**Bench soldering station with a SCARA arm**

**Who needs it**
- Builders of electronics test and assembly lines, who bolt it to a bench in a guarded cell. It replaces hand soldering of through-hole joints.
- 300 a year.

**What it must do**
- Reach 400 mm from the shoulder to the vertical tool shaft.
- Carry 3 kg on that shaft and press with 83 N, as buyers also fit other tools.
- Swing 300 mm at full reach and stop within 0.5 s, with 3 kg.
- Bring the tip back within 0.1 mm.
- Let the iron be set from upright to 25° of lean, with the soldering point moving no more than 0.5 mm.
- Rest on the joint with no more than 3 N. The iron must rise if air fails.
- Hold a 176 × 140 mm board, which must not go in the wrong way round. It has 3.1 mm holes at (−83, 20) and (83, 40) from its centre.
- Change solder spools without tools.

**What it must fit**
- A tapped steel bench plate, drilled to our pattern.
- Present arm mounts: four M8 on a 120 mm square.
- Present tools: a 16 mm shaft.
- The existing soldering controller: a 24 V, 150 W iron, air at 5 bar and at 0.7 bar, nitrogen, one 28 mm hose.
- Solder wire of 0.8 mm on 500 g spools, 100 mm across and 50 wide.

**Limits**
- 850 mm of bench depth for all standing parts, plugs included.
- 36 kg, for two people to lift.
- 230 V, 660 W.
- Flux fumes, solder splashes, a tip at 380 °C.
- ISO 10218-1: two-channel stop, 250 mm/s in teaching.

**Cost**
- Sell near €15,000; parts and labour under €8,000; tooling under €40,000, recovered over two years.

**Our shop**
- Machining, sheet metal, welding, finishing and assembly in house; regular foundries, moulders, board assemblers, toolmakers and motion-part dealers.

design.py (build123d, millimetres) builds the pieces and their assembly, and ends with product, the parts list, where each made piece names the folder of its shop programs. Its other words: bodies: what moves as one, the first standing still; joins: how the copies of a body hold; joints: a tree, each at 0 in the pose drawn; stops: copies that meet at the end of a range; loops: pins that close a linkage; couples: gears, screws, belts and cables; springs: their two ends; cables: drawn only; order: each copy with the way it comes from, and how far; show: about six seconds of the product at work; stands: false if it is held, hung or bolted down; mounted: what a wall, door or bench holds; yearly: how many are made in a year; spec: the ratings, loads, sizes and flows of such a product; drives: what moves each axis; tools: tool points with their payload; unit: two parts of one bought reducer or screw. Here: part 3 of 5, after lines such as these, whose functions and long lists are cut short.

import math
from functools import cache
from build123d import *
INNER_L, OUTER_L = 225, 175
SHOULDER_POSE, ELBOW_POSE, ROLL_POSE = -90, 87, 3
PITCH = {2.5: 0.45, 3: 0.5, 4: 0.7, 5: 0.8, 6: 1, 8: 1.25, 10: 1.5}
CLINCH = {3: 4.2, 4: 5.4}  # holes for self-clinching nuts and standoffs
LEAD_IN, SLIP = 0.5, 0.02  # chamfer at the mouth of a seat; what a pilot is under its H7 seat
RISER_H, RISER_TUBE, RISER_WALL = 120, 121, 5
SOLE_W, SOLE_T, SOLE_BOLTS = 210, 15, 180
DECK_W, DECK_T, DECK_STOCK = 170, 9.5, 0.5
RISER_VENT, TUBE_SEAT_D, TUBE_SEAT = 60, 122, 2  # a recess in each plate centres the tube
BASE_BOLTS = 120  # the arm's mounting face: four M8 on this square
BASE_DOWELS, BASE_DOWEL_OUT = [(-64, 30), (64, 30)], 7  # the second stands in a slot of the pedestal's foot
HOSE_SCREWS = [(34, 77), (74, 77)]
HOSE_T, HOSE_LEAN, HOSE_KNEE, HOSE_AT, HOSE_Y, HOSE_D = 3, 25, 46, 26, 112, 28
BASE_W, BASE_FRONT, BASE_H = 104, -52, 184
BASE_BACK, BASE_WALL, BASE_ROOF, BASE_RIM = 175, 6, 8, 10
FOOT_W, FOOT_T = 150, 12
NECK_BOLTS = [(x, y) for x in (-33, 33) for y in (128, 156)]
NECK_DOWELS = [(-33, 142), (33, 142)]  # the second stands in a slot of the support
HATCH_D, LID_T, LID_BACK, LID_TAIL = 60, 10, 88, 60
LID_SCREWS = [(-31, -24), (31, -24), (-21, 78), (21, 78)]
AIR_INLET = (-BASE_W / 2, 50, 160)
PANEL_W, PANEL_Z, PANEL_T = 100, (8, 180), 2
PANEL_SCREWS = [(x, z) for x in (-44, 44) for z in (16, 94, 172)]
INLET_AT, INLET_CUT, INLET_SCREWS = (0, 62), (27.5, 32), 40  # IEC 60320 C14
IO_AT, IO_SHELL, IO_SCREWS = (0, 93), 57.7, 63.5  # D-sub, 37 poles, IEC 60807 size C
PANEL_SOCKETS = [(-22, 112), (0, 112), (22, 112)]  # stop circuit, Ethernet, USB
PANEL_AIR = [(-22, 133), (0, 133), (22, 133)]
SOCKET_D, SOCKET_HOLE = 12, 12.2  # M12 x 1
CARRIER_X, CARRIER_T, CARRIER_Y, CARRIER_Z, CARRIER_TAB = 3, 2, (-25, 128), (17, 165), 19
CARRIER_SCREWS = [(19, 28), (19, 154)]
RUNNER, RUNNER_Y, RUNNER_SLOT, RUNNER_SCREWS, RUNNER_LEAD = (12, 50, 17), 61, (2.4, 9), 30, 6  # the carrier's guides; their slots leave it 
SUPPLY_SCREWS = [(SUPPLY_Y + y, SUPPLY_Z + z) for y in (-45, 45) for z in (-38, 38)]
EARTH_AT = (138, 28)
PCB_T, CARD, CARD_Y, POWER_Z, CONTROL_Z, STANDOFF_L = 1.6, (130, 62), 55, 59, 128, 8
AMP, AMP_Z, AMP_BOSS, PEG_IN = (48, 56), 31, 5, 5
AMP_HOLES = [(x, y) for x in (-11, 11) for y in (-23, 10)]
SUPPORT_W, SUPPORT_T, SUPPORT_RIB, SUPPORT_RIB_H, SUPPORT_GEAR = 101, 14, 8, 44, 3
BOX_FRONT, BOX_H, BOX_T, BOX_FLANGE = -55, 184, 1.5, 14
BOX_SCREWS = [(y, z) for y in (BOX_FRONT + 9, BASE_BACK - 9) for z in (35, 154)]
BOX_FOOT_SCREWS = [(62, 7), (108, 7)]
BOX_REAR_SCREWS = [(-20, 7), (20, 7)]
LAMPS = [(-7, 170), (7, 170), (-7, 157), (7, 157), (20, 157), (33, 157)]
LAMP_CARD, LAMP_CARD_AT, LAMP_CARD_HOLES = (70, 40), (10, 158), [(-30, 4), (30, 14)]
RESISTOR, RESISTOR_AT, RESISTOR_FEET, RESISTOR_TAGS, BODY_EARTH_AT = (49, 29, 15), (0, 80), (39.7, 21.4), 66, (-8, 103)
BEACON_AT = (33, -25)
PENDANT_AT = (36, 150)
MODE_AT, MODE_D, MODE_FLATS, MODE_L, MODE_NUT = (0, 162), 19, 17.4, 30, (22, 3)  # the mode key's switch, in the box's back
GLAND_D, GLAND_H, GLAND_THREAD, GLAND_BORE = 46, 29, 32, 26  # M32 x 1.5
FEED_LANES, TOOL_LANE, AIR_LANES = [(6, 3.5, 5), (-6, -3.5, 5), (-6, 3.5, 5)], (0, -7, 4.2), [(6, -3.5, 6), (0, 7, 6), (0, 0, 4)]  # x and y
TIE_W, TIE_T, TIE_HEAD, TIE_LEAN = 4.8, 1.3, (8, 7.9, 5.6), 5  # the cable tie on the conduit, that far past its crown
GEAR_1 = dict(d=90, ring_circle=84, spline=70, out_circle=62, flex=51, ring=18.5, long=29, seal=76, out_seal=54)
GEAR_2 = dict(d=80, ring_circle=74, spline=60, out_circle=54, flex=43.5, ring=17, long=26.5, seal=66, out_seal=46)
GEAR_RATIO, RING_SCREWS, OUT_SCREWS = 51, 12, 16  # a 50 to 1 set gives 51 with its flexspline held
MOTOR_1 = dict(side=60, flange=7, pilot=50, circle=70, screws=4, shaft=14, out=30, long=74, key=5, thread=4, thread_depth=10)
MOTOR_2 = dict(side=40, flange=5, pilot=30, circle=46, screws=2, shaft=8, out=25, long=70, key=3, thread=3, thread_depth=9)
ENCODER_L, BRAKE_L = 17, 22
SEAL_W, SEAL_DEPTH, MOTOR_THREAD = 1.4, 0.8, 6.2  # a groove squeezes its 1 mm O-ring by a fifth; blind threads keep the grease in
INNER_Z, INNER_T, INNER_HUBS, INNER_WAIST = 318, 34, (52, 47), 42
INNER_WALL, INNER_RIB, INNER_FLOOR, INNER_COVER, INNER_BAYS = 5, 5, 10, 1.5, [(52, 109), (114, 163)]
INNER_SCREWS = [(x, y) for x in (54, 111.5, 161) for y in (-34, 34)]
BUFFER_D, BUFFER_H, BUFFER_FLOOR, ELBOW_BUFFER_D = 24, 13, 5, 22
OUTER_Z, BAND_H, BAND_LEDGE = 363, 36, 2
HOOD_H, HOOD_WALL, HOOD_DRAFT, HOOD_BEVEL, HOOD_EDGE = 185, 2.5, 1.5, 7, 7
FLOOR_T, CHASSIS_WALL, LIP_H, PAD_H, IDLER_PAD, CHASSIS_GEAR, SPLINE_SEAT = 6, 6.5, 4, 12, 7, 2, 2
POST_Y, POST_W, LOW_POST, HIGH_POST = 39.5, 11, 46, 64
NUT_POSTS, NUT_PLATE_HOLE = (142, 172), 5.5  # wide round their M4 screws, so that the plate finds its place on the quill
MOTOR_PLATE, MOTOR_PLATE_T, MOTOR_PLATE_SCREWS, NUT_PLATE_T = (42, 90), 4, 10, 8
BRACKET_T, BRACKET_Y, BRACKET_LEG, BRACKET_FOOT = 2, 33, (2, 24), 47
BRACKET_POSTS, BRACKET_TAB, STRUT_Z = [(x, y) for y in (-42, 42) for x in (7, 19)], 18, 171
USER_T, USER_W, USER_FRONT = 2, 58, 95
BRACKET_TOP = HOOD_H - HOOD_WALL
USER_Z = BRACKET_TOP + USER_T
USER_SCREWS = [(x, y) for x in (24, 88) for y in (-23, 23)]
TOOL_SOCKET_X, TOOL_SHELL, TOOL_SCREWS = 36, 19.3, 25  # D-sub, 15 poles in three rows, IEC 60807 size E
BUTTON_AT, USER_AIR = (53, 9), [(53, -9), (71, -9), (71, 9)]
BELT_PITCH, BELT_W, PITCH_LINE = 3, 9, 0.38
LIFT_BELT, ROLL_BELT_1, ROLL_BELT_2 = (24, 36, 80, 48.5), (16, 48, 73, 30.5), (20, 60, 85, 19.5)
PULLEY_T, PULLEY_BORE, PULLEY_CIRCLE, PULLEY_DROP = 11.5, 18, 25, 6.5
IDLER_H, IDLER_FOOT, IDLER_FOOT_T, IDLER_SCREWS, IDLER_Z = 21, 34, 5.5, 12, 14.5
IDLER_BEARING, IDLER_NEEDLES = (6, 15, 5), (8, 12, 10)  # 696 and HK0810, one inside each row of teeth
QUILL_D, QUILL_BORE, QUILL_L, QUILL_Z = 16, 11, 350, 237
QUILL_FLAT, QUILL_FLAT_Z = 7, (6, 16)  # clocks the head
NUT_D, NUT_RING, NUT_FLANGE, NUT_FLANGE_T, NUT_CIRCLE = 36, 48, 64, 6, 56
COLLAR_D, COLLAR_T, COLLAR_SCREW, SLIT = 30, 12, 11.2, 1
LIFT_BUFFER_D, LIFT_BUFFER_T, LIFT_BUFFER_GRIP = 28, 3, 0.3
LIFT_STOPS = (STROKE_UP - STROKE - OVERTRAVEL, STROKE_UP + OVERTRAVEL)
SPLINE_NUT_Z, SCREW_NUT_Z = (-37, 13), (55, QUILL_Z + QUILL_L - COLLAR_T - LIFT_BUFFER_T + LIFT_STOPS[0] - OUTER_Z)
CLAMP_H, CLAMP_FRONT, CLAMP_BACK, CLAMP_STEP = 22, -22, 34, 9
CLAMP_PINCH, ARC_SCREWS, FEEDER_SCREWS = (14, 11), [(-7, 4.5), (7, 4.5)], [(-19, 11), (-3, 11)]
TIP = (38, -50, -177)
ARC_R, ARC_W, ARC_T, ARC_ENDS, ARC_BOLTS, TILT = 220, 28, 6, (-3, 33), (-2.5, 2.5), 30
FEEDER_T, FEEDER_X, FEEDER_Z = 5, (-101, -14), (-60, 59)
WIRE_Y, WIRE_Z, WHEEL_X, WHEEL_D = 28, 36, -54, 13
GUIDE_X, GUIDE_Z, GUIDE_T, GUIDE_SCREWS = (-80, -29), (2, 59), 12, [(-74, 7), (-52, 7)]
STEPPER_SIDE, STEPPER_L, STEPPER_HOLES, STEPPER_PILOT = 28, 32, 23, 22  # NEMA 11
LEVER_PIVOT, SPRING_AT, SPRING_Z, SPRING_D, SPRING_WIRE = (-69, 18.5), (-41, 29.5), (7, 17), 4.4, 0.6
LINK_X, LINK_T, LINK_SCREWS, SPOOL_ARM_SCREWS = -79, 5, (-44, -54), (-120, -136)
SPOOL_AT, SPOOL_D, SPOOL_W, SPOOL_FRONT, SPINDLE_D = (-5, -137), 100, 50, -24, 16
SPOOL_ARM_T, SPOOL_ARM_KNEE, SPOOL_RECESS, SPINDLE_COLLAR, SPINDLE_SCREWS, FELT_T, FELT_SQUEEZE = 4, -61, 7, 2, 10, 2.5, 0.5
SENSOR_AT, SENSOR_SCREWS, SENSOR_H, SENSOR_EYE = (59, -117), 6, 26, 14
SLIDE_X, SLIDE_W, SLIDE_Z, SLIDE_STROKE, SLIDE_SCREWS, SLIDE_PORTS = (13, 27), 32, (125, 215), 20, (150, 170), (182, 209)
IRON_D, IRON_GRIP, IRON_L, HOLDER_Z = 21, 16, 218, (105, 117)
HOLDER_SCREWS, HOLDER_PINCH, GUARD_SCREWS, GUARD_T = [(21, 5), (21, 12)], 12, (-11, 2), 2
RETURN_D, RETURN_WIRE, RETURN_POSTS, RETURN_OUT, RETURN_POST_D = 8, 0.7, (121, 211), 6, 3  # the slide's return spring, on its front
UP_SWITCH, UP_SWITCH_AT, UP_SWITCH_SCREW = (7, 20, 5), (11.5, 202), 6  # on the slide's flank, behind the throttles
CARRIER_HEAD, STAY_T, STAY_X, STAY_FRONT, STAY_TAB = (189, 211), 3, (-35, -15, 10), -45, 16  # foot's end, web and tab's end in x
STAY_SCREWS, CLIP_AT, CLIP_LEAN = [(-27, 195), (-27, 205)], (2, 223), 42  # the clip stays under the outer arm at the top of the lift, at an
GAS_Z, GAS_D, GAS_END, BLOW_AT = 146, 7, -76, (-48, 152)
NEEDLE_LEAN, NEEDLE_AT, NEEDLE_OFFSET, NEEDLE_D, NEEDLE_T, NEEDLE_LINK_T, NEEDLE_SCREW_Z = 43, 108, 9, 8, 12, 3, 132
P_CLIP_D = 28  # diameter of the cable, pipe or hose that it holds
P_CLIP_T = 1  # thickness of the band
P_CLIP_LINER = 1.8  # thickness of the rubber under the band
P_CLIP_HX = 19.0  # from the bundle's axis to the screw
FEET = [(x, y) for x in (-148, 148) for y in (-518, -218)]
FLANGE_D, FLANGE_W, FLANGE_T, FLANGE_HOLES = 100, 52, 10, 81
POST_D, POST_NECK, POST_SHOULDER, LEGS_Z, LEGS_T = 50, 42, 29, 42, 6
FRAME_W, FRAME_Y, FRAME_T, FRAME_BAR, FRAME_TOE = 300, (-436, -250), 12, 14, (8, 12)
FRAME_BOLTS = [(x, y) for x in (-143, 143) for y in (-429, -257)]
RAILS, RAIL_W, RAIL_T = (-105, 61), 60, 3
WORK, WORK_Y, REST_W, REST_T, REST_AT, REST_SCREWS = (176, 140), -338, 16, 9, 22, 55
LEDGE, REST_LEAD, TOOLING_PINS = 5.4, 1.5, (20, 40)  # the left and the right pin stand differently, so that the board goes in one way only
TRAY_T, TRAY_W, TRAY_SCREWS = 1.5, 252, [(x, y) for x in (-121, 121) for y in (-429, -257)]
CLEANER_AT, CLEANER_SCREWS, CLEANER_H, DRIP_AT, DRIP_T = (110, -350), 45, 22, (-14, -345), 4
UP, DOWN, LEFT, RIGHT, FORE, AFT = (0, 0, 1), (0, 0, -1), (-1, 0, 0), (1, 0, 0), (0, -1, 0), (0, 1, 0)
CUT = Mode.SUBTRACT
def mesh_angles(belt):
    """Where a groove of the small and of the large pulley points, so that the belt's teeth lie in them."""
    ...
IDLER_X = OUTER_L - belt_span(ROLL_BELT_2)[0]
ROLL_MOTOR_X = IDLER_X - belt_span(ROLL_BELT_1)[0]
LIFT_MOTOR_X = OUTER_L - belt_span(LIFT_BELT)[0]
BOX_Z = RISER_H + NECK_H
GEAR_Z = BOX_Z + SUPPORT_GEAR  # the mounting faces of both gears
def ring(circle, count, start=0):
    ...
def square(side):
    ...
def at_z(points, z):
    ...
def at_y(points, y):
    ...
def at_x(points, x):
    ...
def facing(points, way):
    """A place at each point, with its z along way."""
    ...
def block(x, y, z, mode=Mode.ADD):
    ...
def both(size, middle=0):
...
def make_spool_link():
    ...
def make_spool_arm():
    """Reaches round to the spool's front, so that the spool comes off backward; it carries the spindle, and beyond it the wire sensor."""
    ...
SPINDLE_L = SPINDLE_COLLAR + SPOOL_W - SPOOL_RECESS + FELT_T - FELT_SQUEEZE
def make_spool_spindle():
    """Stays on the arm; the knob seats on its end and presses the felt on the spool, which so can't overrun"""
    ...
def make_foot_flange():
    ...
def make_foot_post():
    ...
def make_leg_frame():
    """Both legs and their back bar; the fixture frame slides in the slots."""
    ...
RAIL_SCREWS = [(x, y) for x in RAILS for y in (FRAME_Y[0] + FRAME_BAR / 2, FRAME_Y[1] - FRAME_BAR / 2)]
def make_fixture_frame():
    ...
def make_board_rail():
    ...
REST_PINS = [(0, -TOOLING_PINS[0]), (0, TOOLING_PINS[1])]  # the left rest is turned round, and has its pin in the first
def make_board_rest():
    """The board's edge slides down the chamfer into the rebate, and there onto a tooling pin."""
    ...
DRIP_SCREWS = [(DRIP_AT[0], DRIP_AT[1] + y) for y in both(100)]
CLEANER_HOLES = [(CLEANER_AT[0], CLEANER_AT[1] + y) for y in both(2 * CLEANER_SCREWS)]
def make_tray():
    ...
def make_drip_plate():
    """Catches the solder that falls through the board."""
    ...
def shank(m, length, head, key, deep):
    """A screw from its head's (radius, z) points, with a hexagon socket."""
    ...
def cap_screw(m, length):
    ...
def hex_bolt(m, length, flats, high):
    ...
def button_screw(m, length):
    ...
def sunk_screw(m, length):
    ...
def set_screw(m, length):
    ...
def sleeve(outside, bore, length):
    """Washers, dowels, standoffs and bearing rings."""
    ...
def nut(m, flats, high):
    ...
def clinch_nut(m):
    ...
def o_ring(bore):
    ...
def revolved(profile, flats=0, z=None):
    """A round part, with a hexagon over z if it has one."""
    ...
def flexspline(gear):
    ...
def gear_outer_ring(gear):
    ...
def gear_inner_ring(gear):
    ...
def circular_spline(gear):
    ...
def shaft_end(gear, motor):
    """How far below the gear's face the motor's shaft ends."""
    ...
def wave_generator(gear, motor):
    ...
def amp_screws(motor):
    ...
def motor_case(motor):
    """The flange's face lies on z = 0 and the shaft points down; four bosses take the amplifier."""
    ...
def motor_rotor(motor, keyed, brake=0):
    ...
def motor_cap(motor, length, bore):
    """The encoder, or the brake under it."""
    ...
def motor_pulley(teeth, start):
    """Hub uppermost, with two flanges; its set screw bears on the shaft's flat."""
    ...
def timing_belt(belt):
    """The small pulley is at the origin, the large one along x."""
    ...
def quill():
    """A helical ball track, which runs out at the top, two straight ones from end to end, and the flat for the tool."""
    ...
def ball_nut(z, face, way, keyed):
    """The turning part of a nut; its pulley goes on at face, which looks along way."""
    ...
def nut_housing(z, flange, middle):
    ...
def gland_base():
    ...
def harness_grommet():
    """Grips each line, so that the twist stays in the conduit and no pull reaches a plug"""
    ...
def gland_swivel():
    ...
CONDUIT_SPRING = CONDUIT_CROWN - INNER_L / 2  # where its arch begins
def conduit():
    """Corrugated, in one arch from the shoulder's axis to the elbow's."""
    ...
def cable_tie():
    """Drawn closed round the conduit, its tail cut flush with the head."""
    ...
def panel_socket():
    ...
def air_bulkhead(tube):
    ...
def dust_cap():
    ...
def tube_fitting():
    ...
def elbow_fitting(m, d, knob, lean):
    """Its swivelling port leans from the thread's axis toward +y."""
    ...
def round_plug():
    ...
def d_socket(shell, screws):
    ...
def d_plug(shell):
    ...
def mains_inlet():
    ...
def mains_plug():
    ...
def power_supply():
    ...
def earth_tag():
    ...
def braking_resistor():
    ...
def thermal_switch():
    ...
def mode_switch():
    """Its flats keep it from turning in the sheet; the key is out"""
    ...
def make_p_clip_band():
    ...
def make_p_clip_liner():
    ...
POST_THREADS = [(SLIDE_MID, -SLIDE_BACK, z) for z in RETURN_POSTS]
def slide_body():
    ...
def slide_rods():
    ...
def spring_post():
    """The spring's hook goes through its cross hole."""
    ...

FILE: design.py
def up_switch():
    """Feels the pistons' magnet at the top of the stroke"""
    wide, long, high = UP_SWITCH
    with BuildPart() as switch:
        along_z(oblong(both(wide), both(long), 1), (0, high))
        hole(3.2, high, [(0, -UP_SWITCH_SCREW, 0)], UP)
    return switch.part


def iron_body():
    """With the side tube that carries the needle, and brings nitrogen to the tip, or the air that blows it clean."""
    r, grip, top = IRON_D / 2, (IRON_GRIP - SLIP) / 2, HOLDER_Z[1]
    with BuildPart() as iron:
        turned([(0, 61), (grip - 1, 61), (grip, 63), (grip, top), (r, top), (r, 160), (r - 1, 161), (r - 1, 164), (r, 165), (r, 175), (7.5, 178), (7.5, IRON_L - 2), (6, IRON_L), (0, IRON_L)])
        rod(GAS_D, -GAS_END, [(0, 0, GAS_Z)], LEFT)
        rod(9, BLOW_AT[1] - GAS_Z, at_y([BLOW_AT], 0), DOWN)
        hole(5, 5, [(GAS_END, 0, GAS_Z)], RIGHT)
        hole(5, 5, at_y([BLOW_AT], 0), DOWN)
    return iron.part


def stepper_case():
    with BuildPart() as case:
        along_z(oblong(both(STEPPER_SIDE), both(STEPPER_SIDE), 2.5), (-STEPPER_L, 0))
        rod(STEPPER_PILOT, 2, [(0, 0, 0)], UP)
        hole(5.05, 20, [(0, 0, 2)], DOWN)
        hole(2.5, 4.5, at_z(square(STEPPER_HOLES), 0), DOWN)
    return case.part


def stepper_shaft():
    with BuildPart() as shaft:
        rod(5, 37.9, [(0, 0, 20)], DOWN)
        block((2, 3), both(5), (5, 20), CUT)
    return shaft.part


def feed_wheel():
    """z = 0 is the groove, which even a 0.5 wire stands 0.1 out of."""
    r = WHEEL_D / 2
    with BuildPart() as wheel:
        turned([(2.5, -3), (r, -3), (r, -0.7), (r - 0.45, 0), (r, 0.7), (r, 3), (6, 3), (6, 9), (2.5, 9)])
        hole(3, 7, [(0, 0, 6.5)], RIGHT)
    return wheel.part


SENSOR_PORT = (0, -SENSOR_H / 2, SENSOR_EYE)


def wire_sensor():
    with BuildPart() as sensor:
        along_z(oblong(both(18), both(SENSOR_H), 4), (0, 22))
        hole(3, SENSOR_H, [SENSOR_PORT], AFT)
        hole(5, 5, [SENSOR_PORT], AFT)
        hole(3, 7, [(0, y, 0) for y in both(2 * SENSOR_SCREWS)], UP)
    return sensor.part


def spool():
    r, bore = SPOOL_D / 2, SPINDLE_D / 2 + 0.15
    return revolved([(bore, 0), (r, 0), (r, 3), (22, 3), (22, SPOOL_W - 3), (r, SPOOL_W - 3), (r, SPOOL_W), (r - 3, SPOOL_W), (r - 4, SPOOL_W - 1), (16, SPOOL_W - 1), (15, SPOOL_W), (13, SPOOL_W), (13, SPOOL_W - SPOOL_RECESS), (bore, SPOOL_W - SPOOL_RECESS)])


def tip_cleaner():
    with BuildPart() as cleaner:
        along_z(oblong(both(32), both(130), 4), (0, CLEANER_H - 3))
        along_z(oblong(both(32), (22, 65), 4), (CLEANER_H - 3, CLEANER_H))
        hole(24, 14, [(0, 44, CLEANER_H)], DOWN)
        along_z(oblong(both(26), (-38, 16), 2), (CLEANER_H - 9, CLEANER_H), CUT)
        hole(4, 7, [(0, y, 0) for y in both(2 * CLEANER_SCREWS)], UP)
    return cleaner.part


def sponge():
    """Its top is level with the board, so the spool clears the board as the tip is wiped."""
    with BuildPart() as part:
        along_z(oblong(both(26), (-38, 16), 2), (CLEANER_H - 9, CLEANER_H))
        for y in (-25, -11, 3):
            block(both(30), both(2, y), (CLEANER_H - 4, CLEANER_H), CUT)
    return part.part


def work_board():
    with BuildPart() as board:
        along_z(oblong(both(WORK[0]), both(WORK[1]), 3), (0, PCB_T))
        for x in (-58, -50, 30, 38):
            hole(1.6, PCB_T, [(x, y, 0) for y in range(-55, 56, 10)], UP)
        hole(3.1, PCB_T, [(x, y, 0) for x, y in zip(both(2 * (RAILS[1] + REST_AT)), TOOLING_PINS)], UP)
        for x in range(-38, 40, 15):
            block(both(8, x), (-WORK[1] / 2 + 1, -WORK[1] / 2 + 12), (-5, 0))
    return board.part


# Where the links stand

def point(place, *p):
    return (place * Pos(*p)).position


def spots(place, points, way):
    return [place * spot for spot in facing(points, way)]


BENCH = Location()
BASE = Pos(0, 0, RISER_H)
BOX = Pos(0, 0, BOX_Z)
INNER = Pos(0, 0, INNER_Z) * Rot(0, 0, SHOULDER_POSE - 90)
OUTER = INNER * Pos(INNER_L, 0, OUTER_Z - INNER_Z) * Rot(0, 0, ELBOW_POSE)
NUTS = OUTER * Pos(OUTER_L, 0, 0)
SPLINE = NUTS * Rot(0, 0, ROLL_POSE)
SCREW = NUTS * Rot(0, 0, mesh_angles(LIFT_BELT)[1] % (360 / LIFT_BELT[1]))
QUILL = SPLINE * Pos(0, 0, QUILL_Z - OUTER_Z)
HEAD = Pos(QUILL.position)
IRON = HEAD * Pos(TIP)
USER = OUTER * Pos(0, 0, USER_Z)
DECK = Pos(0, 0, RISER_H - DECK_T)
FRAME = Pos(0, 0, LEGS_Z + LEGS_T)
PANEL = BASE * Pos(0, BASE_BACK + PANEL_T, 0)
CARDS = BASE * Pos(CARRIER_X + STANDOFF_L, 0, 0)
GEAR_IN = [Pos(0, 0, GEAR_Z), OUTER * Pos(0, 0, CHASSIS_GEAR)]
GEAR_OUT = [INNER * Pos(x, 0, GEAR_Z - INNER_Z) for x, _ in GEAR_SEATS]
MOTORS = [BOX * Pos(0, 0, SUPPORT_T), OUTER * Pos(0, 0, PAD_H) * Rot(0, 0, 90),
          OUTER * Pos(LIFT_MOTOR_X, 0, HIGH_POST + MOTOR_PLATE_T), OUTER * Pos(ROLL_MOTOR_X, 0, LOW_POST + MOTOR_PLATE_T)]
MOTOR_SIZES = [MOTOR_1, MOTOR_2, MOTOR_2, MOTOR_2]
SHAFT_SCREWS = [spots(place, [(0, 0, -shaft_end(g, m) - 5)], DOWN)[0] for place, (_, g), m in zip(GEAR_IN, GEAR_SEATS, MOTOR_SIZES)]
AMPS = [place * Plane((0, motor["side"] / 2 + AMP_BOSS, AMP_Z), x_dir=LEFT, z_dir=AFT).location for place, motor in zip(MOTORS, MOTOR_SIZES)]
IDLER = OUTER * Pos(IDLER_X, 0, 0)
GLANDS = [BOX * Pos(0, 0, BOX_H), USER]
HOSE_GLAND = spots(DECK, [HOSE_SEAT], HOSE_WAY)[0]
SOCKETS = spots(PANEL, at_y(PANEL_SOCKETS, 0), AFT) + spots(BOX, at_y([PENDANT_AT], BASE_BACK), AFT)
BULKHEADS = spots(PANEL, at_y(PANEL_AIR, 0), AFT) + spots(USER, at_z(USER_AIR, 0), UP)
BUTTON, BEACON = USER * Pos(*BUTTON_AT), BOX * Pos(*BEACON_AT, BOX_H)
MODE_KEY = spots(BOX, at_y([MODE_AT], BASE_BACK), AFT)[0]
BRAKING_RESISTOR = BOX * Pos(*RESISTOR_AT, SUPPORT_T)
THIN_NUT = 3
PANEL_NUTS = [p * Pos(0, 0, -t - THIN_NUT) for p, t in [*((p, PANEL_T) for p in SOCKETS[:3] + BULKHEADS[:3]), (SOCKETS[3], BOX_T), (BEACON, BOX_T), *((p, USER_T) for p in BULKHEADS[3:] + [BUTTON])]]
INLET, IO_SOCKET = spots(PANEL, at_y([INLET_AT, IO_AT], 0), AFT)
TOOL_SOCKET = USER * Pos(TOOL_SOCKET_X, 0, 0) * Rot(0, 0, 90)
SCREWED_SOCKETS = [(INLET, INLET_SCREWS, PANEL_T), (IO_SOCKET, IO_SCREWS, PANEL_T), (TOOL_SOCKET, TOOL_SCREWS, USER_T)]
EARTH = spots(BASE, at_x([EARTH_AT], CARRIER_X + CARRIER_T), RIGHT)[0] * Rot(0, 0, -90)
EARTHS = [EARTH, BOX * Pos(*BODY_EARTH_AT, SUPPORT_T)]
POWER_CARD, CONTROL_CARD = spots(CARDS, [(0, CARD_Y, z) for z in (POWER_Z, CONTROL_Z)], RIGHT)
LAMP_BOARD = spots(BOX, at_y([LAMP_CARD_AT], BOX_FRONT + STANDOFF_L + PCB_T), FORE)[0]
COLLARS = [QUILL * Pos(0, 0, z - COLLAR_T) for z in (OUTER_Z + SPLINE_NUT_Z[0] - QUILL_Z - LIFT_STOPS[1] - LIFT_BUFFER_T, QUILL_L)]
LIFT_BUFFERS = [COLLARS[0] * Pos(0, 0, COLLAR_T), COLLARS[1] * Pos(0, 0, -LIFT_BUFFER_T)]
STEPPER, FEED, ROLLER = spots(HEAD, [(WHEEL_X, CLAMP_BACK + FEEDER_T, WHEEL_Z), (WHEEL_X, WIRE_Y, WHEEL_Z), (WHEEL_X, WIRE_Y, ROLLER_Z)], FORE)

SPOOL, SPINDLE, SENSOR = spots(HEAD, [*at_y([SPOOL_AT], SPOOL_FRONT), *at_y([SPOOL_AT, SENSOR_AT], SPOOL_ARM_Y[1])], AFT)
WIRE_FITTINGS = [spots(HEAD, [(x, WIRE_Y, WIRE_Z)], way)[0] for x, way in zip(GUIDE_X, (LEFT, RIGHT))] + spots(SENSOR, [SENSOR_PORT], FORE)
NEEDLE = spots(IRON, [NEEDLE_WAY * NEEDLE_AT], NEEDLE_WAY)[0]
THROTTLES = [p * Rot(0, 0, 90) for p in spots(IRON, [(SLIDE_X[1], 0, z) for z in SLIDE_PORTS], RIGHT)]
GAS_ELBOW = spots(IRON, [(GAS_END, 0, GAS_Z)], LEFT)[0] * Rot(0, 0, 180)
BLOW_ELBOW = IRON * Pos(BLOW_AT[0], 0, BLOW_AT[1]) * Rot(0, 0, -90)
SLIDE_SWITCH = spots(IRON, at_x([UP_SWITCH_AT], SLIDE_X[1]), RIGHT)[0]
RETURN_SPRING = IRON * Pos(SLIDE_MID, -SLIDE_BACK - RETURN_OUT, RETURN_POSTS[0] + RETURN_POST_D / 2)
CLIP = spots(IRON, at_y([CLIP_AT], STAY_FRONT), FORE)[0] * Rot(0, 0, 180 + CLIP_LEAN) * Pos(-P_CLIP_HX, 0, 0)
HOSE_END = spots(CLIP, [(0, 9, P_CLIP_D / 2 + P_CLIP_LINER + P_CLIP_T)], AFT)[0]
HOSE_DOWN = HOSE_END.z_axis.direction
RESTS = [Pos(x + REST_AT, WORK_Y, LEGS_Z + LEGS_T + FRAME_T + RAIL_T) * Rot(0, 0, 180 * (x < 0)) for x in RAILS]
PLATE_SCREWS = [OUTER * Pos(x, y, h + MOTOR_PLATE_T) for xs, y, h in POSTS if xs is not NUT_POSTS for x in xs]
IDLER_BOLTS = spots(IDLER, [(0, y, 0) for y in both(2 * IDLER_SCREWS)], DOWN)
WASHER_T = 0.8  # ISO 7089 M4

if __name__ == "__main__":
    on_washer = Pos(0, 0, WASHER_T)
    servo, belt_rotor, encoder = motor_case(MOTOR_2), motor_rotor(MOTOR_2, False), motor_cap(MOTOR_2, ENCODER_L, 9)
    box_cover, amplifier, motor_plate, collar = make_box_cover(), make_amplifier_board(), make_motor_plate(), make_stop_collar()
    flange, post, rail, rest = make_foot_flange(), make_foot_post(), make_board_rail(), make_board_rest()
    runner, tag, pin = make_carrier_runner(), earth_tag(), revolved([(0, 0), (1.5, 0), (1.5, 7.4), (1.1, 8), (0, 8)])
    buffer = revolved([(4.1, 0), (BUFFER_D / 2, 0), (BUFFER_D / 2, BUFFER_H, 2), (6.6, BUFFER_H), (6.6, BUFFER_FLOOR), (4.1, BUFFER_FLOOR)])
    socket, gland, swivel, fitting, throttle = panel_socket(), gland_base(), gland_swivel(), tube_fitting(), elbow_fitting(5, 9, True, 90)
    grommet, plug_screw = harness_grommet(), shank(10, 8, [(5, 0), (7, 0), (7, 3)], 5, 5)
    light_pipe = revolved([(0, -6), (1.4, -6), (1.4, -3), (1.55, -2), (1.55, 0), (1.9, 0), (1.2, 0.8), (0, 0.9)])
    assembly = Compound(children=[
        BENCH * make_riser_sole(),  # Riser sole-1
        Pos(0, 0, SOLE_T - TUBE_SEAT) * make_riser_tube(),  # Riser tube-1
        DECK * make_riser_deck(),  # Riser deck-1
        *[Pos(*p, SOLE_T) * cap_screw(8, SOLE_T) for p in square(SOLE_BOLTS)],  # Bench bolt
        DECK * make_hose_bracket(),  # Hose bracket-1
        *[p * cap_screw(5, 12) for p in spots(DECK, at_z(HOSE_SCREWS, -HOSE_T), DOWN)],  # Hose bracket screw
        HOSE_GLAND * revolved([(10, -8), (12.5, -8), (12.5, 0), (16, 0), (16, 5), (17, 5), (17, 29), (HOSE_D / 2 + 0.2, 29), (HOSE_D / 2 + 0.2, 8), (10, 8)], 32, (0, 5)),  # Hose gland-1
        HOSE_GLAND * Pos(0, 0, -HOSE_T - 5) * nut(25, 30, 5),  # Hose gland nut-1
        BASE * make_pedestal(),  # Pedestal-1
        *[BASE * Pos(*p, FOOT_T) * cap_screw(8, 35) for p in square(BASE_BOLTS)],  # Base bolt
        *[p * sleeve(6, 0, 16) for p in spots(BASE, at_z(BASE_DOWELS, BASE_DOWEL_OUT), DOWN)],  # Base dowel
        *[BASE * Pos(RUNNER_X, RUNNER_Y, z) * Rot(0, flip, 0) * runner for z, flip in ((BASE_WALL, 0), (BASE_H - BASE_ROOF, 180))],  # Carrier runner
        *[p * sunk_screw(4, 14) for z, way in ((0, DOWN), (BASE_H, UP)) for p in spots(BASE, at_z(RUNNER_HOLES, z), way)],  # Runner screw
        *[BASE * Pos(*p, BASE_H) * buffer for p in BUFFERS],  # Shoulder buffer
        *[BASE * Pos(*p, BASE_H + BUFFER_FLOOR) * cap_screw(8, 16) for p in BUFFERS],  # Buffer screw
        BASE * Pos(0, 0, BASE_H) * make_pedestal_lid(),  # Pedestal lid-1
        *[BASE * Pos(*p, BASE_H + LID_T) * sunk_screw(4, 16) for p in LID_SCREWS],  # Lid screw
        spots(BASE, [AIR_INLET], LEFT)[0] * Rot(0, 0, 180) * elbow_fitting(6, 12, False, 35),  # Purge inlet-1
        BASE * Pos(0, BASE_BACK, 0) * make_connector_panel(),  # Connector panel-1
        *[p * button_screw(4, 8) for p in spots(PANEL, at_y(PANEL_SCREWS, 0), AFT)],  # Panel screw
        BASE * make_carrier(),  # Carrier-1
        *[p * button_screw(4, 6) for p in spots(PANEL, at_y(CARRIER_SCREWS, 0), AFT)],  # Carrier screw
        *[p * clinch_nut(4) for p in spots(BASE, at_y(CARRIER_SCREWS, BASE_BACK - CARRIER_T), FORE) + spots(BASE, at_x([EARTH_AT], CARRIER_X), LEFT)],  # Carrier nut
        INLET * mains_inlet(),  # Mains inlet-1
        INLET * mains_plug(),  # Mains plug-1
        *[INLET * Pos(x, 0, 3) * button_screw(3, 8) for x in both(INLET_SCREWS)],  # Inlet screw
        IO_SOCKET * d_socket(IO_SHELL, IO_SCREWS),  # Signal socket-1
        IO_SOCKET * d_plug(IO_SHELL),  # Signal plug-1
        *[IO_SOCKET * Pos(x, 0, 1) * button_screw(3, 6) for x in both(IO_SCREWS)],  # Signal socket screw
        *[p * Pos(x, 0, -t - 2.4) * Rot(0, 0, 90) * nut(3, 5.5, 2.4) for p, apart, t in SCREWED_SOCKETS for x in both(apart)],  # Socket nut
        SOCKETS[0] * socket,  # Stop socket-1
        SOCKETS[0] * round_plug(),  # Stop plug-1
        SOCKETS[1] * socket,  # Ethernet socket-1
        SOCKETS[2] * socket,  # USB socket-1
        SOCKETS[3] * socket,  # Pendant socket-1
        SOCKETS[3] * round_plug(),  # Pendant plug-1
        *[p * air_bulkhead(d) for p, (_, _, d) in zip(BULKHEADS, 2 * AIR_LANES) if d == 6],  # Air bulkhead
        *[p * air_bulkhead(d) for p, (_, _, d) in zip(BULKHEADS, 2 * AIR_LANES) if d == 4],  # Small air bulkhead
        *[p * dust_cap() for p in BULKHEADS[3:]],  # Dust cap
        *[p * nut(SOCKET_D, 14, THIN_NUT) for p in PANEL_NUTS],  # Panel nut
        BASE * power_supply(),  # Power supply-1
        *[p * button_screw(3, 6) for p in spots(BASE, at_x(SUPPLY_SCREWS, CARRIER_X + CARRIER_T), RIGHT)],  # Supply screw
        *[p * tag for p in EARTHS],  # Earth tag
        *[p * on_washer * sleeve(8, 4.3, WASHER_T) for p in EARTHS],  # Earth washer
        *[p * on_washer * on_washer * button_screw(4, 8) for p in EARTHS],  # Earth screw
        *[p * sleeve(CLINCH[3], 3, STANDOFF_L) for p in spots(BASE, at_x(CARD_STANDOFFS, CARRIER_X), RIGHT) + spots(BOX, at_y(LAMP_STANDOFFS, BOX_FRONT), AFT)],  # Standoff
        POWER_CARD * make_power_board(),  # Power board-1
        CONTROL_CARD * make_control_board(),  # Control board-1
        *[p * button_screw(3, 6) for p in spots(CARDS, at_x(CARD_STANDOFFS, PCB_T), RIGHT) + spots(LAMP_BOARD, at_z(LAMP_CARD_HOLES, 0), DOWN)],  # Board screw
        BOX * make_shoulder_support(),  # Shoulder support-1
        *[BOX * Pos(*p, -10) * sleeve(5, 0, 20) for p in NECK_DOWELS],  # Neck dowel
        *[BOX * Pos(*p, SUPPORT_T) * cap_screw(6, 25) for p in NECK_BOLTS],  # Neck bolt
        BRAKING_RESISTOR * braking_resistor(),  # Braking resistor-1
        BRAKING_RESISTOR * Pos(0, 0, RESISTOR[2]) * thermal_switch(),  # Resistor thermal switch-1
        *[BOX * Pos(*p, SUPPORT_T + 2) * cap_screw(3, 8) for p in RESISTOR_SCREWS],  # Resistor screw
        BOX * make_box_frame(),  # Box frame-1
        MODE_KEY * mode_switch(),  # Mode key switch-1
        MODE_KEY * Pos(0, 0, -BOX_T - MODE_NUT[1]) * nut(MODE_D, *MODE_NUT),  # Mode key nut-1
        *[p * button_screw(3, 6) for p in spots(BOX, at_y(BOX_REAR_SCREWS, BASE_BACK), AFT)],  # Box frame screw
        *[p * clinch_nut(3) for side in (-1, 1) for p in spots(BOX, at_x(BOX_SCREWS, side * (SUPPORT_W / 2 - BOX_T)), (-side, 0, 0))],  # Cover nut
        *[BOX * Pos(x, 0, 0) * box_cover for x in (-BASE_W / 2, SUPPORT_W / 2)],  # Box cover
        *[p * button_screw(3, 6) for side in (-1, 1) for p in spots(BOX, at_x(BOX_SCREWS + BOX_FOOT_SCREWS, side * BASE_W / 2), (side, 0, 0))],  # Cover screw
        LAMP_BOARD * make_lamp_board(),  # Lamp board-1
        *[p * light_pipe for p in spots(BOX, at_y(LAMPS, BOX_FRONT), FORE)],  # Light pipe
        BEACON * revolved([(0, -14), (6, -14), (6, 0), (8, 0), (8, 3), (0, 3)]),  # Power lamp-1
        BEACON * revolved([(0, 3), (6, 3), (5.5, 13, 5), (0, 13)]),  # Power lamp lens-1
        *[p * gland for p in GLANDS],  # Conduit gland
        *[p * swivel for p in GLANDS],  # Conduit swivel
        *[Pos(p.position) * Rot(0, flip, 0) * grommet for p, flip in zip(GLANDS, (0, 180))],  # Harness grommet
        *[p * Pos(0, 0, -t - 5) * nut(GLAND_THREAD, 36, 5) for p, t in zip(GLANDS, (BOX_T, USER_T))],  # Gland nut
        INNER * Pos(0, 0, -INNER_Z) * conduit(),  # Conduit-1
        INNER * Pos(INNER_L / 2, 0, CONDUIT_SPRING - INNER_Z) * Rot(0, 90 + TIE_LEAN, 0) * Pos(-INNER_L / 2, 0, 0) * cable_tie(),  # Conduit tie-1
        MOTORS[0] * motor_case(MOTOR_1),  # Shoulder motor-1
        MOTORS[0] * motor_rotor(MOTOR_1, True),  # Shoulder rotor-1
        MOTORS[0] * Pos(0, 0, MOTOR_1["long"]) * motor_cap(MOTOR_1, ENCODER_L, 9),  # Shoulder encoder-1
        *[MOTORS[0] * Pos(*p, MOTOR_1["flange"]) * cap_screw(4, 12) for p in motor_holes(MOTOR_1)],  # Shoulder motor screw
        MOTORS[0] * Pos(0, 0, -SEAL_DEPTH / 2) * o_ring(MOTOR_1["pilot"]),  # Shoulder motor seal-1
        GEAR_IN[0] * flexspline(GEAR_1),  # Shoulder flexspline-1
        GEAR_IN[0] * gear_outer_ring(GEAR_1),  # Shoulder bearing outer ring-1
        GEAR_OUT[0] * gear_inner_ring(GEAR_1),  # Shoulder bearing inner ring-1
        GEAR_OUT[0] * circular_spline(GEAR_1),  # Shoulder circular spline-1
        GEAR_IN[0] * wave_generator(GEAR_1, MOTOR_1),  # Shoulder wave generator-1
        GEAR_IN[0] * Pos(0, 0, -0.4) * o_ring(GEAR_1["seal"]),  # Shoulder flange seal-1
        GEAR_OUT[0] * Pos(0, 0, 0.4 - GEAR_1["long"]) * o_ring(GEAR_1["out_seal"]),  # Shoulder output seal-1
        GEAR_IN[1] * flexspline(GEAR_2),  # Elbow flexspline-1
        GEAR_IN[1] * gear_outer_ring(GEAR_2),  # Elbow bearing outer ring-1
        GEAR_OUT[1] * gear_inner_ring(GEAR_2),  # Elbow bearing inner ring-1
        GEAR_OUT[1] * circular_spline(GEAR_2),  # Elbow circular spline-1
        GEAR_IN[1] * Rot(0, 0, 90) * wave_generator(GEAR_2, MOTOR_2),  # Elbow wave generator-1
        GEAR_IN[1] * Pos(0, 0, -0.4) * o_ring(GEAR_2["seal"]),  # Elbow flange seal-1
        GEAR_OUT[1] * Pos(0, 0, 0.4 - GEAR_2["long"]) * o_ring(GEAR_2["out_seal"]),  # Elbow output seal-1
        *[p * cap_screw(3, 25) for place, (_, g) in zip(GEAR_IN, GEAR_SEATS) for p in spots(place, at_z(ring(g["ring_circle"], RING_SCREWS), -g["ring"]), DOWN)],  # Gear screw
        *[p * cap_screw(3, 25) for x, g in GEAR_SEATS for p in spots(INNER * Pos(x, 0, 0), at_z(ring(g["out_circle"], OUT_SCREWS), INNER_FLOOR), DOWN)],  # Output screw
        SHAFT_SCREWS[0] * cap_screw(MOTOR_1["thread"], 12),  # Wave generator screw-1
        SHAFT_SCREWS[1] * cap_screw(MOTOR_2["thread"], 12),  # Elbow wave generator screw-1
        INNER * make_inner_arm(),  # Inner arm-1
        INNER * make_inner_cover(),  # Inner arm cover-1
        *[p * plug_screw for p in spots(INNER, [(x, 0, INNER_FLOOR) for x, _ in GEAR_SEATS], DOWN)],  # Grease plug
        *[p * button_screw(3, 6) for p in spots(INNER, at_z(INNER_SCREWS, 0), DOWN)],  # Arm cover screw
        *[p * cap_screw(8, 12) for p in spots(INNER, [(INNER_STOPS[0], 0, 0)], DOWN) + spots(INNER, [(INNER_STOPS[1], 0, INNER_T)], UP) + spots(OUTER, at_z(ELBOW_STOPS, 0), DOWN)],  # Stop bolt
        INNER * Pos(INNER_STOPS[1], 0, INNER_T) * sleeve(ELBOW_BUFFER_D, 12.7, 8),  # Elbow buffer-1
        OUTER * make_chassis(),  # Chassis-1
        MOTORS[1] * servo,  # Elbow motor-1
        MOTORS[1] * motor_rotor(MOTOR_2, True),  # Elbow rotor-1
        MOTORS[1] * Pos(0, 0, MOTOR_2["long"]) * encoder,  # Elbow encoder-1
        *[MOTORS[1] * Pos(*p, MOTOR_2["flange"]) * cap_screw(4, 10) for p in motor_holes(MOTOR_2)],  # Elbow motor screw
        MOTORS[1] * Pos(0, 0, -SEAL_DEPTH / 2) * o_ring(MOTOR_2["pilot"]),  # Elbow motor seal-1
        MOTORS[2] * servo,  # Lift motor-1
        MOTORS[2] * motor_rotor(MOTOR_2, False, BRAKE_L),  # Lift rotor-1
        MOTORS[2] * Pos(0, 0, MOTOR_2["long"]) * motor_cap(MOTOR_2, BRAKE_L, BRAKE_L),  # Lift brake-1
        MOTORS[2] * Pos(0, 0, MOTOR_2["long"] + BRAKE_L) * encoder,  # Lift encoder-1
        MOTORS[3] * servo,  # Roll motor-1
        MOTORS[3] * belt_rotor,  # Roll rotor-1
        MOTORS[3] * Pos(0, 0, MOTOR_2["long"]) * encoder,  # Roll encoder-1
        *[place * Pos(*p, MOTOR_2["flange"]) * cap_screw(4, 10) for place in MOTORS[2:] for p in motor_holes(MOTOR_2)],  # Belt motor screw
        *[place * Pos(0, 0, -MOTOR_PLATE_T) * motor_plate for place in MOTORS[2:]],  # Motor plate
        *[p * sleeve(9, 4.3, WASHER_T) for p in PLATE_SCREWS],  # Plate washer
        *[p * on_washer * cap_screw(4, 12) for p in PLATE_SCREWS],  # Plate screw
        *[p * amplifier for p in AMPS],  # Amplifier board
        *[place * Pos(*p, PCB_T) * button_screw(3, 6) for place in AMPS for p in AMP_HOLES],  # Amplifier screw
        MOTORS[2] * Pos(0, 0, -PULLEY_DROP) * motor_pulley(LIFT_BELT[0], mesh_angles(LIFT_BELT)[0]),  # Lift motor pulley-1
        MOTORS[3] * Pos(0, 0, -PULLEY_DROP) * motor_pulley(ROLL_BELT_1[0], mesh_angles(ROLL_BELT_1)[0]),  # Roll motor pulley-1
        *[spots(place, [(8.5, 0, -PULLEY_DROP - 3.5)], RIGHT)[0] * set_screw(4, 5) for place in MOTORS[2:]],  # Pulley set screw
        OUTER * Pos(LIFT_MOTOR_X, 0, LIFT_BELT[3]) * timing_belt(LIFT_BELT),  # Lift belt-1
        OUTER * Pos(ROLL_MOTOR_X, 0, ROLL_BELT_1[3]) * timing_belt(ROLL_BELT_1),  # Roll motor belt-1
        IDLER * Pos(0, 0, ROLL_BELT_2[3]) * timing_belt(ROLL_BELT_2),  # Roll output belt-1
        IDLER * Pos(0, 0, IDLER_PAD) * make_idler_axle(),  # Idler axle-1
        IDLER * Pos(0, 0, IDLER_Z) * Rot(0, 0, mesh_angles(ROLL_BELT_2)[0]) * make_idler_pulley(),  # Idler pulley-1
        IDLER * Pos(0, 0, IDLER_Z + IDLER_SHOULDER) * sleeve(8.9, IDLER_BEARING[0], IDLER_BEARING[2]),  # Idler bearing inner ring-1
        IDLER * Pos(0, 0, IDLER_Z + IDLER_SHOULDER) * sleeve(IDLER_BEARING[1], 9, IDLER_BEARING[2]),  # Idler bearing outer ring-1
        IDLER * Pos(0, 0, IDLER_Z + IDLER_LIP) * sleeve(IDLER_NEEDLES[1], IDLER_NEEDLES[0] + 0.03, IDLER_NEEDLES[2]),  # Idler needle bearing-1
        *[p * sleeve(9, 4.3, WASHER_T) for p in IDLER_BOLTS],  # Idler washer
        *[p * on_washer * cap_screw(4, 12) for p in IDLER_BOLTS],  # Idler foot screw
        IDLER * Pos(0, 0, IDLER_Z + IDLER_H) * sleeve(8, 3.2, 1),  # Idler end washer-1
        IDLER * Pos(0, 0, IDLER_Z + IDLER_H + 1) * button_screw(3, 6),  # Idler end screw-1
        NUTS * nut_housing((-29, SPLINE_SEAT + NUT_FLANGE_T), SPLINE_SEAT, SPLINE_NUT_Z[1] - 14),  # Spline nut housing-1
        SPLINE * ball_nut(SPLINE_NUT_Z, SPLINE_NUT_Z[1], 1, True),  # Spline nut-1
        NUTS * nut_housing((HIGH_POST - NUT_FLANGE_T, HIGH_POST + 15), HIGH_POST - NUT_FLANGE_T, SCREW_NUT_Z[0] + 14),  # Screw nut housing-1
        SCREW * ball_nut(SCREW_NUT_Z, SCREW_NUT_Z[0], -1, False),  # Screw nut-1
        *[p * cap_screw(4, 12) for z, way in ((SPLINE_SEAT + NUT_FLANGE_T, UP), (HIGH_POST - NUT_FLANGE_T, DOWN)) for p in spots(NUTS, at_z(ring(NUT_CIRCLE, 6), z), way)],  # Nut flange screw
        SPLINE * Pos(0, 0, SPLINE_NUT_Z[1]) * make_spline_pulley(),  # Spline pulley-1
        SCREW * Pos(0, 0, SCREW_NUT_Z[0]) * Rot(180, 0, 0) * make_screw_pulley(),  # Screw pulley-1
        *[p * cap_screw(3, 16) for place, z, way in ((SPLINE, SPLINE_NUT_Z[1] + PULLEY_T, UP), (SCREW, SCREW_NUT_Z[0] - PULLEY_T, DOWN)) for p in spots(place, at_z(ring(PULLEY_CIRCLE, 6), z), way)],  # Pulley screw
        NUTS * Pos(0, 0, HIGH_POST) * make_nut_plate(),  # Nut plate-1
        *[NUTS * Pos(*p, HIGH_POST + NUT_PLATE_T) * sleeve(9, 4.3, WASHER_T) for p in NUT_PLATE_SCREWS],  # Nut plate washer
        *[NUTS * Pos(*p, HIGH_POST + NUT_PLATE_T) * on_washer * cap_screw(4, 16) for p in NUT_PLATE_SCREWS],  # Nut plate screw
        QUILL * quill(),  # Quill-1
        *[p * collar for p in COLLARS],  # Stop collar
        *[p * sleeve(LIFT_BUFFER_D, QUILL_D - LIFT_BUFFER_GRIP, LIFT_BUFFER_T) for p in LIFT_BUFFERS],  # Lift buffer
        *[spots(p, [(COLLAR_SCREW, -4, COLLAR_T / 2)], FORE)[0] * cap_screw(3, 12) for p in COLLARS],  # Collar screw
        OUTER * make_cable_bracket(),  # Cable bracket-1
        OUTER * make_bracket_strut(),  # Bracket strut-1
        *[p * clinch_nut(3) for p in spots(OUTER, at_y(STRUT_SCREWS, STRUT_Y - BRACKET_T / 2), FORE)],  # Strut nut
        *[p * button_screw(3, 6) for p in spots(OUTER, at_y(STRUT_SCREWS, BRACKET_Y + BRACKET_T / 2), AFT)],  # Strut screw
        *[OUTER * Pos(*p, LOW_POST + BRACKET_T) * cap_screw(4, 10) for p in BRACKET_POSTS],  # Bracket screw
        OUTER * make_hood(),  # Hood-1
        USER * Pos(0, 0, -USER_T) * make_user_plate(),  # User plate-1
        *[USER * Pos(*p) * button_screw(4, 6) for p in USER_SCREWS],  # User plate screw
        *[p * clinch_nut(4) for p in spots(OUTER, at_z(USER_SCREWS, BRACKET_TOP - BRACKET_T), DOWN)],  # User plate nut
        *[OUTER * Pos(*p, HOOD_H) * button_screw(3, 8) for p in HOOD_SCREWS],  # Hood screw
        *[p * clinch_nut(3) for p in spots(OUTER, at_z(HOOD_SCREWS, BRACKET_TOP - BRACKET_T), DOWN)],  # Hood nut
        TOOL_SOCKET * d_socket(TOOL_SHELL, TOOL_SCREWS),  # Tool socket-1
        *[TOOL_SOCKET * Pos(x, 0, 1) * button_screw(3, 6) for x in both(TOOL_SCREWS)],  # Tool socket screw
        BUTTON * revolved([(0, -18), (6, -18), (6, 0), (7, 0), (7, 1.5), (4.5, 1.5), (4.5, 3), (0, 3)]),  # Brake button-1
        HEAD * make_head_clamp(),  # Head clamp-1
        spots(HEAD, at_y([CLAMP_PINCH], 10), AFT)[0] * cap_screw(5, 20),  # Head clamp screw-1
        spots(HEAD, [(-QUILL_FLAT - 8, 0, sum(QUILL_FLAT_Z) / 2)], LEFT)[0] * set_screw(4, 8),  # Head set screw-1
        HEAD * make_arc_plate(),  # Arc plate-1
        *[p * sunk_screw(4, 12) for p in spots(HEAD, at_y(ARC_SCREWS, ARC_FRONT), FORE)],  # Arc screw
        IRON * make_hose_stay(),  # Hose stay-1
        *[p * button_screw(4, 8) for p in spots(IRON, at_y(STAY_SCREWS, SLIDE_BACK - STAY_T), FORE)],  # Stay screw
        CLIP * make_p_clip_band(),  # Clip band-1
        CLIP * make_p_clip_liner(),  # Clip liner-1
        spots(IRON, at_y([CLIP_AT], STAY_FRONT + STAY_T), AFT)[0] * button_screw(6, 12),  # Clip screw-1
        CLIP * Pos(P_CLIP_HX, 0, 2 * P_CLIP_T + 0.2) * Rot(0, 0, 90) * nut(6, 10, 5.2),  # Clip nut-1
        IRON * make_slide_carrier(),  # Slide carrier-1
        *[p * hex_bolt(6, 12, 10, 4) for p in spots(IRON, at_y([on_arc(a) for a in ARC_BOLTS], SLIDE_BACK + 2 * ARC_T), AFT)],  # Arc bolt
        IRON * slide_body(),  # Air slide body-1
        IRON * slide_rods(),  # Air slide rods-1

        *[p * sunk_screw(3, 10) for p in spots(IRON, [(SLIDE_MID, SLIDE_BACK + ARC_T, z) for z in SLIDE_SCREWS], AFT)],  # Slide screw
        *[p * throttle for p in THROTTLES],  # Throttle
        *[p * spring_post() for p in spots(IRON, POST_THREADS, FORE)],  # Spring post
        RETURN_SPRING * make_return_spring(),  # Return spring-1
        SLIDE_SWITCH * up_switch(),  # Iron up switch-1
        SLIDE_SWITCH * Pos(0, -UP_SWITCH_SCREW, UP_SWITCH[2]) * button_screw(3, 8),  # Switch screw-1
        IRON * make_iron_holder(),  # Iron holder-1
        *[p * cap_screw(3, 16) for p in spots(IRON, at_z(HOLDER_SCREWS, HOLDER_Z[0]), DOWN)],  # Holder screw
        spots(IRON, [(HOLDER_PINCH, -13, sum(HOLDER_Z) / 2)], FORE)[0] * cap_screw(4, 25),  # Holder clamp screw-1
        IRON * iron_body(),  # Iron-1
        IRON * revolved([(2.5, 41), (4.5, 41), (5.5, 44), (5.5, 61), (2.5, 61)]),  # Iron heater-1
        IRON * revolved([(0, 0), (0.6, 0), (2.5, 12), (2.5, 61), (0, 61)]),  # Iron tip-1
        IRON * make_spatter_guard(),  # Spatter guard-1
        *[p * sunk_screw(3, 6) for p in spots(IRON, [(x, SLIDE_BACK + GUARD_T, sum(HOLDER_Z) / 2) for x in GUARD_SCREWS], AFT)],  # Guard screw
        IRON * make_needle_block(),  # Needle block-1
        IRON * make_needle_link(),  # Needle link-1
        NEEDLE * make_needle_clamp(),  # Needle clamp-1
        *[p * cap_screw(4, 12) for p in spots(IRON, [(NEEDLE_PIVOT.X, NEEDLE_T / 2 + NEEDLE_LINK_T, z) for z in (NEEDLE_SCREW_Z, NEEDLE_PIVOT.Z)], AFT)],  # Needle link screw
        *[p * set_screw(4, 5) for p in [IRON * Pos(NEEDLE_PIVOT.X, 0, GAS_Z + GAS_D / 2 + 5), *spots(NEEDLE, [(-NEEDLE_D / 2 - 5, 0, 0)], LEFT)]],  # Needle set screw
        NEEDLE * revolved([(0.6, -28), (2, -28), (NEEDLE_D / 2, -24), (NEEDLE_D / 2, 10), (5, 10), (5, 19), (2, 19), (2, 8), (0.6, 8)]),  # Needle holder-1
        NEEDLE * Pos(0, 0, 20 - NEEDLE_AT) * sleeve(2.6, 1.2, NEEDLE_AT - 48),  # Needle-1
        GAS_ELBOW * elbow_fitting(5, 9, False, 90),  # Gas elbow-1
        BLOW_ELBOW * elbow_fitting(5, 9, False, 90),  # Blow elbow-1
        HEAD * make_feeder_plate(),  # Feeder plate-1
        *[p * cap_screw(4, 12) for p in spots(HEAD, at_y(FEEDER_SCREWS, CLAMP_BACK + FEEDER_T), AFT)],  # Feeder screw
        STEPPER * stepper_case(),  # Feed motor-1
        STEPPER * stepper_shaft(),  # Feed motor shaft-1
        *[p * cap_screw(2.5, 20) for p in spots(HEAD, at_y(STEPPER_SCREWS, GUIDE_Y[0]), FORE)],  # Feed motor screw
        FEED * feed_wheel(),  # Feed wheel-1
        spots(FEED, [(6, 0, 6.5)], RIGHT)[0] * set_screw(3, 4),  # Feed wheel screw-1
        HEAD * make_wire_guide(),  # Wire guide-1
        *[p * cap_screw(3, 16) for p in spots(HEAD, at_y(GUIDE_SCREWS, GUIDE_Y[0]), FORE)],  # Guide screw
        *[p * fitting for p in WIRE_FITTINGS],  # Wire fitting
        HEAD * make_pinch_lever(),  # Pinch lever-1
        spots(HEAD, at_y([LEVER_PIVOT], CLAMP_BACK), FORE)[0] * revolved([(0, -4), (1.5, -4), (1.5, 0), (1.98, 0), (1.98, 8.6), (3.5, 8.6), (3.5, 11.6), (0, 11.6)]),  # Lever pivot-1
        ROLLER * revolved([(1.5, -2.5), (3, -2.5), (3, -1), (3.8, 0), (3, 1), (3, 2.5), (1.5, 2.5)]),  # Pinch roller hub-1
        ROLLER * revolved([(3.05, -2), (WHEEL_D / 2, -2), (WHEEL_D / 2, 2), (3.05, 2), (3.05, 1), (3.85, 0), (3.05, -1)]),  # Pinch roller-1
        ROLLER * Pos(0, 0, 2.5) * button_screw(3, 8),  # Roller screw-1
        HEAD * Pos(*SPRING_AT, SPRING_Z[0]) * make_pinch_spring(),  # Pinch spring-1
        spots(HEAD, [(*SPRING_AT, GUIDE_Z[0])], DOWN)[0] * set_screw(6, 5),  # Spring screw-1
        HEAD * make_spool_link(),  # Spool link-1
        HEAD * make_spool_arm(),  # Spool arm-1
        *[p * cap_screw(4, 10) for p in spots(HEAD, [(LINK_X, LINK_Y[0], z) for z in LINK_SCREWS] + [(LINK_X, LINK_Y[0] - SPOOL_ARM_T, z) for z in SPOOL_ARM_SCREWS], FORE)],  # Spool link screw
        SPINDLE * make_spool_spindle(),  # Spool spindle-1
        *[p * sunk_screw(3, 10) for p in spots(HEAD, at_y(SPOOL_ARM_HOLES[:2], SPOOL_ARM_Y[0]), FORE)],  # Spindle screw
        SPINDLE * Pos(0, 0, SPINDLE_L - FELT_T) * sleeve(24, SPINDLE_D + 0.5, FELT_T),  # Spool felt-1
        SPINDLE * Pos(0, 0, SPINDLE_L) * sleeve(25, 5.3, 1.5),  # Spool washer-1
        SPINDLE * Pos(0, 0, SPINDLE_L + 1.5) * revolved([(0, -10), (2.5, -10), (2.5, 0), (5, 0), (5, 7.5), (10, 7.5, 0.5), (10, 11.5, 0.5), (0, 11.5)]),  # Spool knob-1
        SPOOL * spool(),  # Spool-1
        SPOOL * Pos(0, 0, 3) * sleeve(88, 44, SPOOL_W - 6),  # Solder wire-1
        SENSOR * wire_sensor(),  # Wire sensor-1
        *[p * sunk_screw(3, 10) for p in spots(HEAD, at_y(SPOOL_ARM_HOLES[2:], SPOOL_ARM_Y[0]), FORE)],  # Sensor screw
        *[Pos(*p) * flange for p in FEET],  # Foot flange
        *[Pos(*p, FLANGE_T) * post for p in FEET],  # Foot post
        *[p * sunk_screw(8, 20) for p in spots(BENCH, at_z(FEET, 0), DOWN)],  # Foot screw
        Pos(0, 0, LEGS_Z) * make_leg_frame(),  # Leg frame-1
        *[FRAME * Pos(*p) * button_screw(8, 16) for p in FEET],  # Leg screw
        FRAME * make_fixture_frame(),  # Fixture frame-1
        *[FRAME * Pos(*p, FRAME_T) * cap_screw(6, 25) for p in FRAME_BOLTS],  # Frame bolt
        *[Pos(*p, LEGS_Z - 1.6) * sleeve(12, 6.4, 1.6) for p in FRAME_BOLTS],  # Frame washer
        *[Pos(*p, LEGS_Z - 1.6 - 5.2) * nut(6, 10, 5.2) for p in FRAME_BOLTS],  # Frame nut
        FRAME * Pos(0, 0, -TRAY_T) * make_tray(),  # Tray-1
        *[p * cap_screw(4, 6) for p in spots(FRAME, at_z(TRAY_SCREWS + DRIP_SCREWS + CLEANER_HOLES, -TRAY_T), DOWN)],  # Tray screw
        FRAME * Pos(*DRIP_AT) * make_drip_plate(),  # Drip plate-1
        FRAME * Pos(*CLEANER_AT) * tip_cleaner(),  # Tip cleaner-1
        FRAME * Pos(*CLEANER_AT) * sponge(),  # Cleaner sponge-1
        *[FRAME * Pos(x, 0, FRAME_T) * rail for x in RAILS],  # Board rail
        *[FRAME * Pos(*p, FRAME_T + RAIL_T) * cap_screw(5, 12) for p in RAIL_SCREWS],  # Rail screw
        *[p * rest for p in RESTS],  # Board rest
        *[p * Pos(0, y, LEDGE) * sunk_screw(3, 10) for p in RESTS for y in both(2 * REST_SCREWS)],  # Rest screw
        *[p * Pos(at) * pin for p, at in zip(RESTS, REST_PINS)],  # Tooling pin
        FRAME * Pos(0, WORK_Y, FRAME_T + RAIL_T + LEDGE) * work_board(),  # Work board-1
    ])


# The product

def made(name, material, finish):
    return {name: {"folder": name.lower().replace(" ", "_"), "material": material, "finish": finish}}


def bought(what, material, finish, grams, threads=(), **more):
    return {"bought": what, "material": material, "finish": finish, "grams": grams, **({"threads": list(threads)} if threads else {}), **more}


def threads(m, depth, points, way, male=False, pitch=None):
    return [{"male": male, "d": m, "pitch": pitch or PITCH[m], "from": list(p), "to": list(Vector(p) + Vector(way) * depth)} for p in points]


def barrel(m, pitch, length):
    return threads(m, length, [(0, 0, 0)], DOWN, True, pitch)


def lock_nut(m, pitch, high, grams):
    return bought(f"lock nut M{m} x {pitch}", "brass", "nickel", grams, threads(m, high, [(0, 0, 0)], UP, pitch=pitch))


def servo_pieces(joint, what, motor, grams):
    """Each motor is ordered with four tapped bosses on its flank for the amplifier."""
    ends = threads(motor["thread"], motor["thread_depth"], [(0, 0, -motor["out"])], UP) if joint in ("Shoulder", "Elbow") else ()
    return {f"{joint} motor": bought(what, "aluminium and electrical steel", "dark grey paint", 0.72 * grams, threads(3, 7, amp_screws(motor), FORE)),
            f"{joint} rotor": bought(what, "steel and magnets", "bright steel", 0.22 * grams, ends),
            f"{joint} encoder": bought(what, "PBT-GF30", "black plastic", 0.06 * grams)}


def gear_pieces(joint, what, gear, motor, grams):
    return {f"{joint} flexspline": bought(what, "alloy steel", "blackened steel", 0.12 * grams),
            f"{joint} bearing outer ring": bought(what, "bearing steel", "blackened steel", 0.32 * grams),
            f"{joint} bearing inner ring": bought(what, "bearing steel", "bright steel", 0.26 * grams, threads(3, 10, at_z(ring(gear["out_circle"], OUT_SCREWS), -gear["ring"] - 1.5), UP)),
            f"{joint} circular spline": bought(what, "ductile iron", "grey steel", 0.13 * grams),
            f"{joint} wave generator": bought(what, "bearing steel", "bright steel", 0.17 * grams),
            f"{joint} motor seal": {"bought": f"ORING {motor['pilot']}x1", "material": "rubber NBR"},
            f"{joint} flange seal": {"bought": f"ORING {gear['seal']}x1", "material": "rubber NBR"},
            f"{joint} output seal": {"bought": f"ORING {gear['out_seal']}x1", "material": "rubber NBR"}}


def belt_piece(belt):
    return bought(f"timing belt HTD 3M, 9 wide, endless, {belt[2] * BELT_PITCH} long, {belt[2]} teeth", "rubber", "black rubber", 5, flexible=True)


def pulley_piece(belt):
    return bought(f"flanged motor pulley of {belt[0]} teeth for a 9 mm HTD 3M belt, bore 8, one set screw", "aluminium 6061", "aluminium", round(0.6 * belt[0]), threads(4, 4.5, [(4, 0, -3.5)], RIGHT))


def n(name, first=1, last=None):
    """The copies first to last; with one number, the first so many."""
    return [f"{name}-{k}" for k in (range(first, last + 1) if last else range(1, first + 1))]


def ones(*names):
    return [f"{name}-1" for name in names]


def put(copies, way=UP, travel=40, place=BENCH):
    return {"put": [copies] if isinstance(copies, str) else copies, "from": list(point(place, *way) - place.position), "travel": travel}


def first(*copies):
    return {"put": list(copies)}


def group(name, steps, way=UP, travel=100, place=BENCH):
    """Built aside, then put in as one."""
    return [{"group": name, "steps": steps}, put("@" + name, way, travel, place)]


def wound(band):
    return {"put": [band], "in_place": "wound"}


def gear_copies(joint):
    return ones(*(f"{joint} {part}" for part in ("flexspline", "bearing outer ring", "bearing inner ring", "circular spline", "wave generator")))


def motor_copies(joint):
    return ones(f"{joint} motor", f"{joint} rotor", f"{joint} encoder", *["Lift brake"] * (joint == "Lift"))


def motor_unit(k, joint):
    """The amplifier is screwed to its motor before that goes in."""
    return group(f"{joint} unit", [first(*motor_copies(joint)), put(f"Amplifier board-{k + 1}", UP, 20, AMPS[k]), put(n("Amplifier screw", 4 * k + 1, 4 * k + 4), UP, 20, AMPS[k])], UP, 90)


def geared_drive(k, joint, screws, shaft_screw):
    return [put(f"{joint} flange seal-1", DOWN, 20), put(gear_copies(joint), DOWN, 60), put(n("Gear screw", RING_SCREWS * k + 1, RING_SCREWS * (k + 1)), DOWN, 30),
            put(f"{joint} motor seal-1", UP, 10), *motor_unit(k, joint), put(screws, UP, 100), put(shaft_screw, DOWN, 25), put(f"{joint} output seal-1", DOWN, 10)]


def belt_drive(k, joint, *last):
    return group(f"{joint} drive", [first(f"Motor plate-{k}"), *motor_unit(k + 1, joint), put(n("Belt motor screw", 2 * k - 1, 2 * k), UP, 125),
                                    put(f"{joint} motor pulley-1", DOWN, 25), put(f"Pulley set screw-{k}", RIGHT, 10, OUTER), *last])
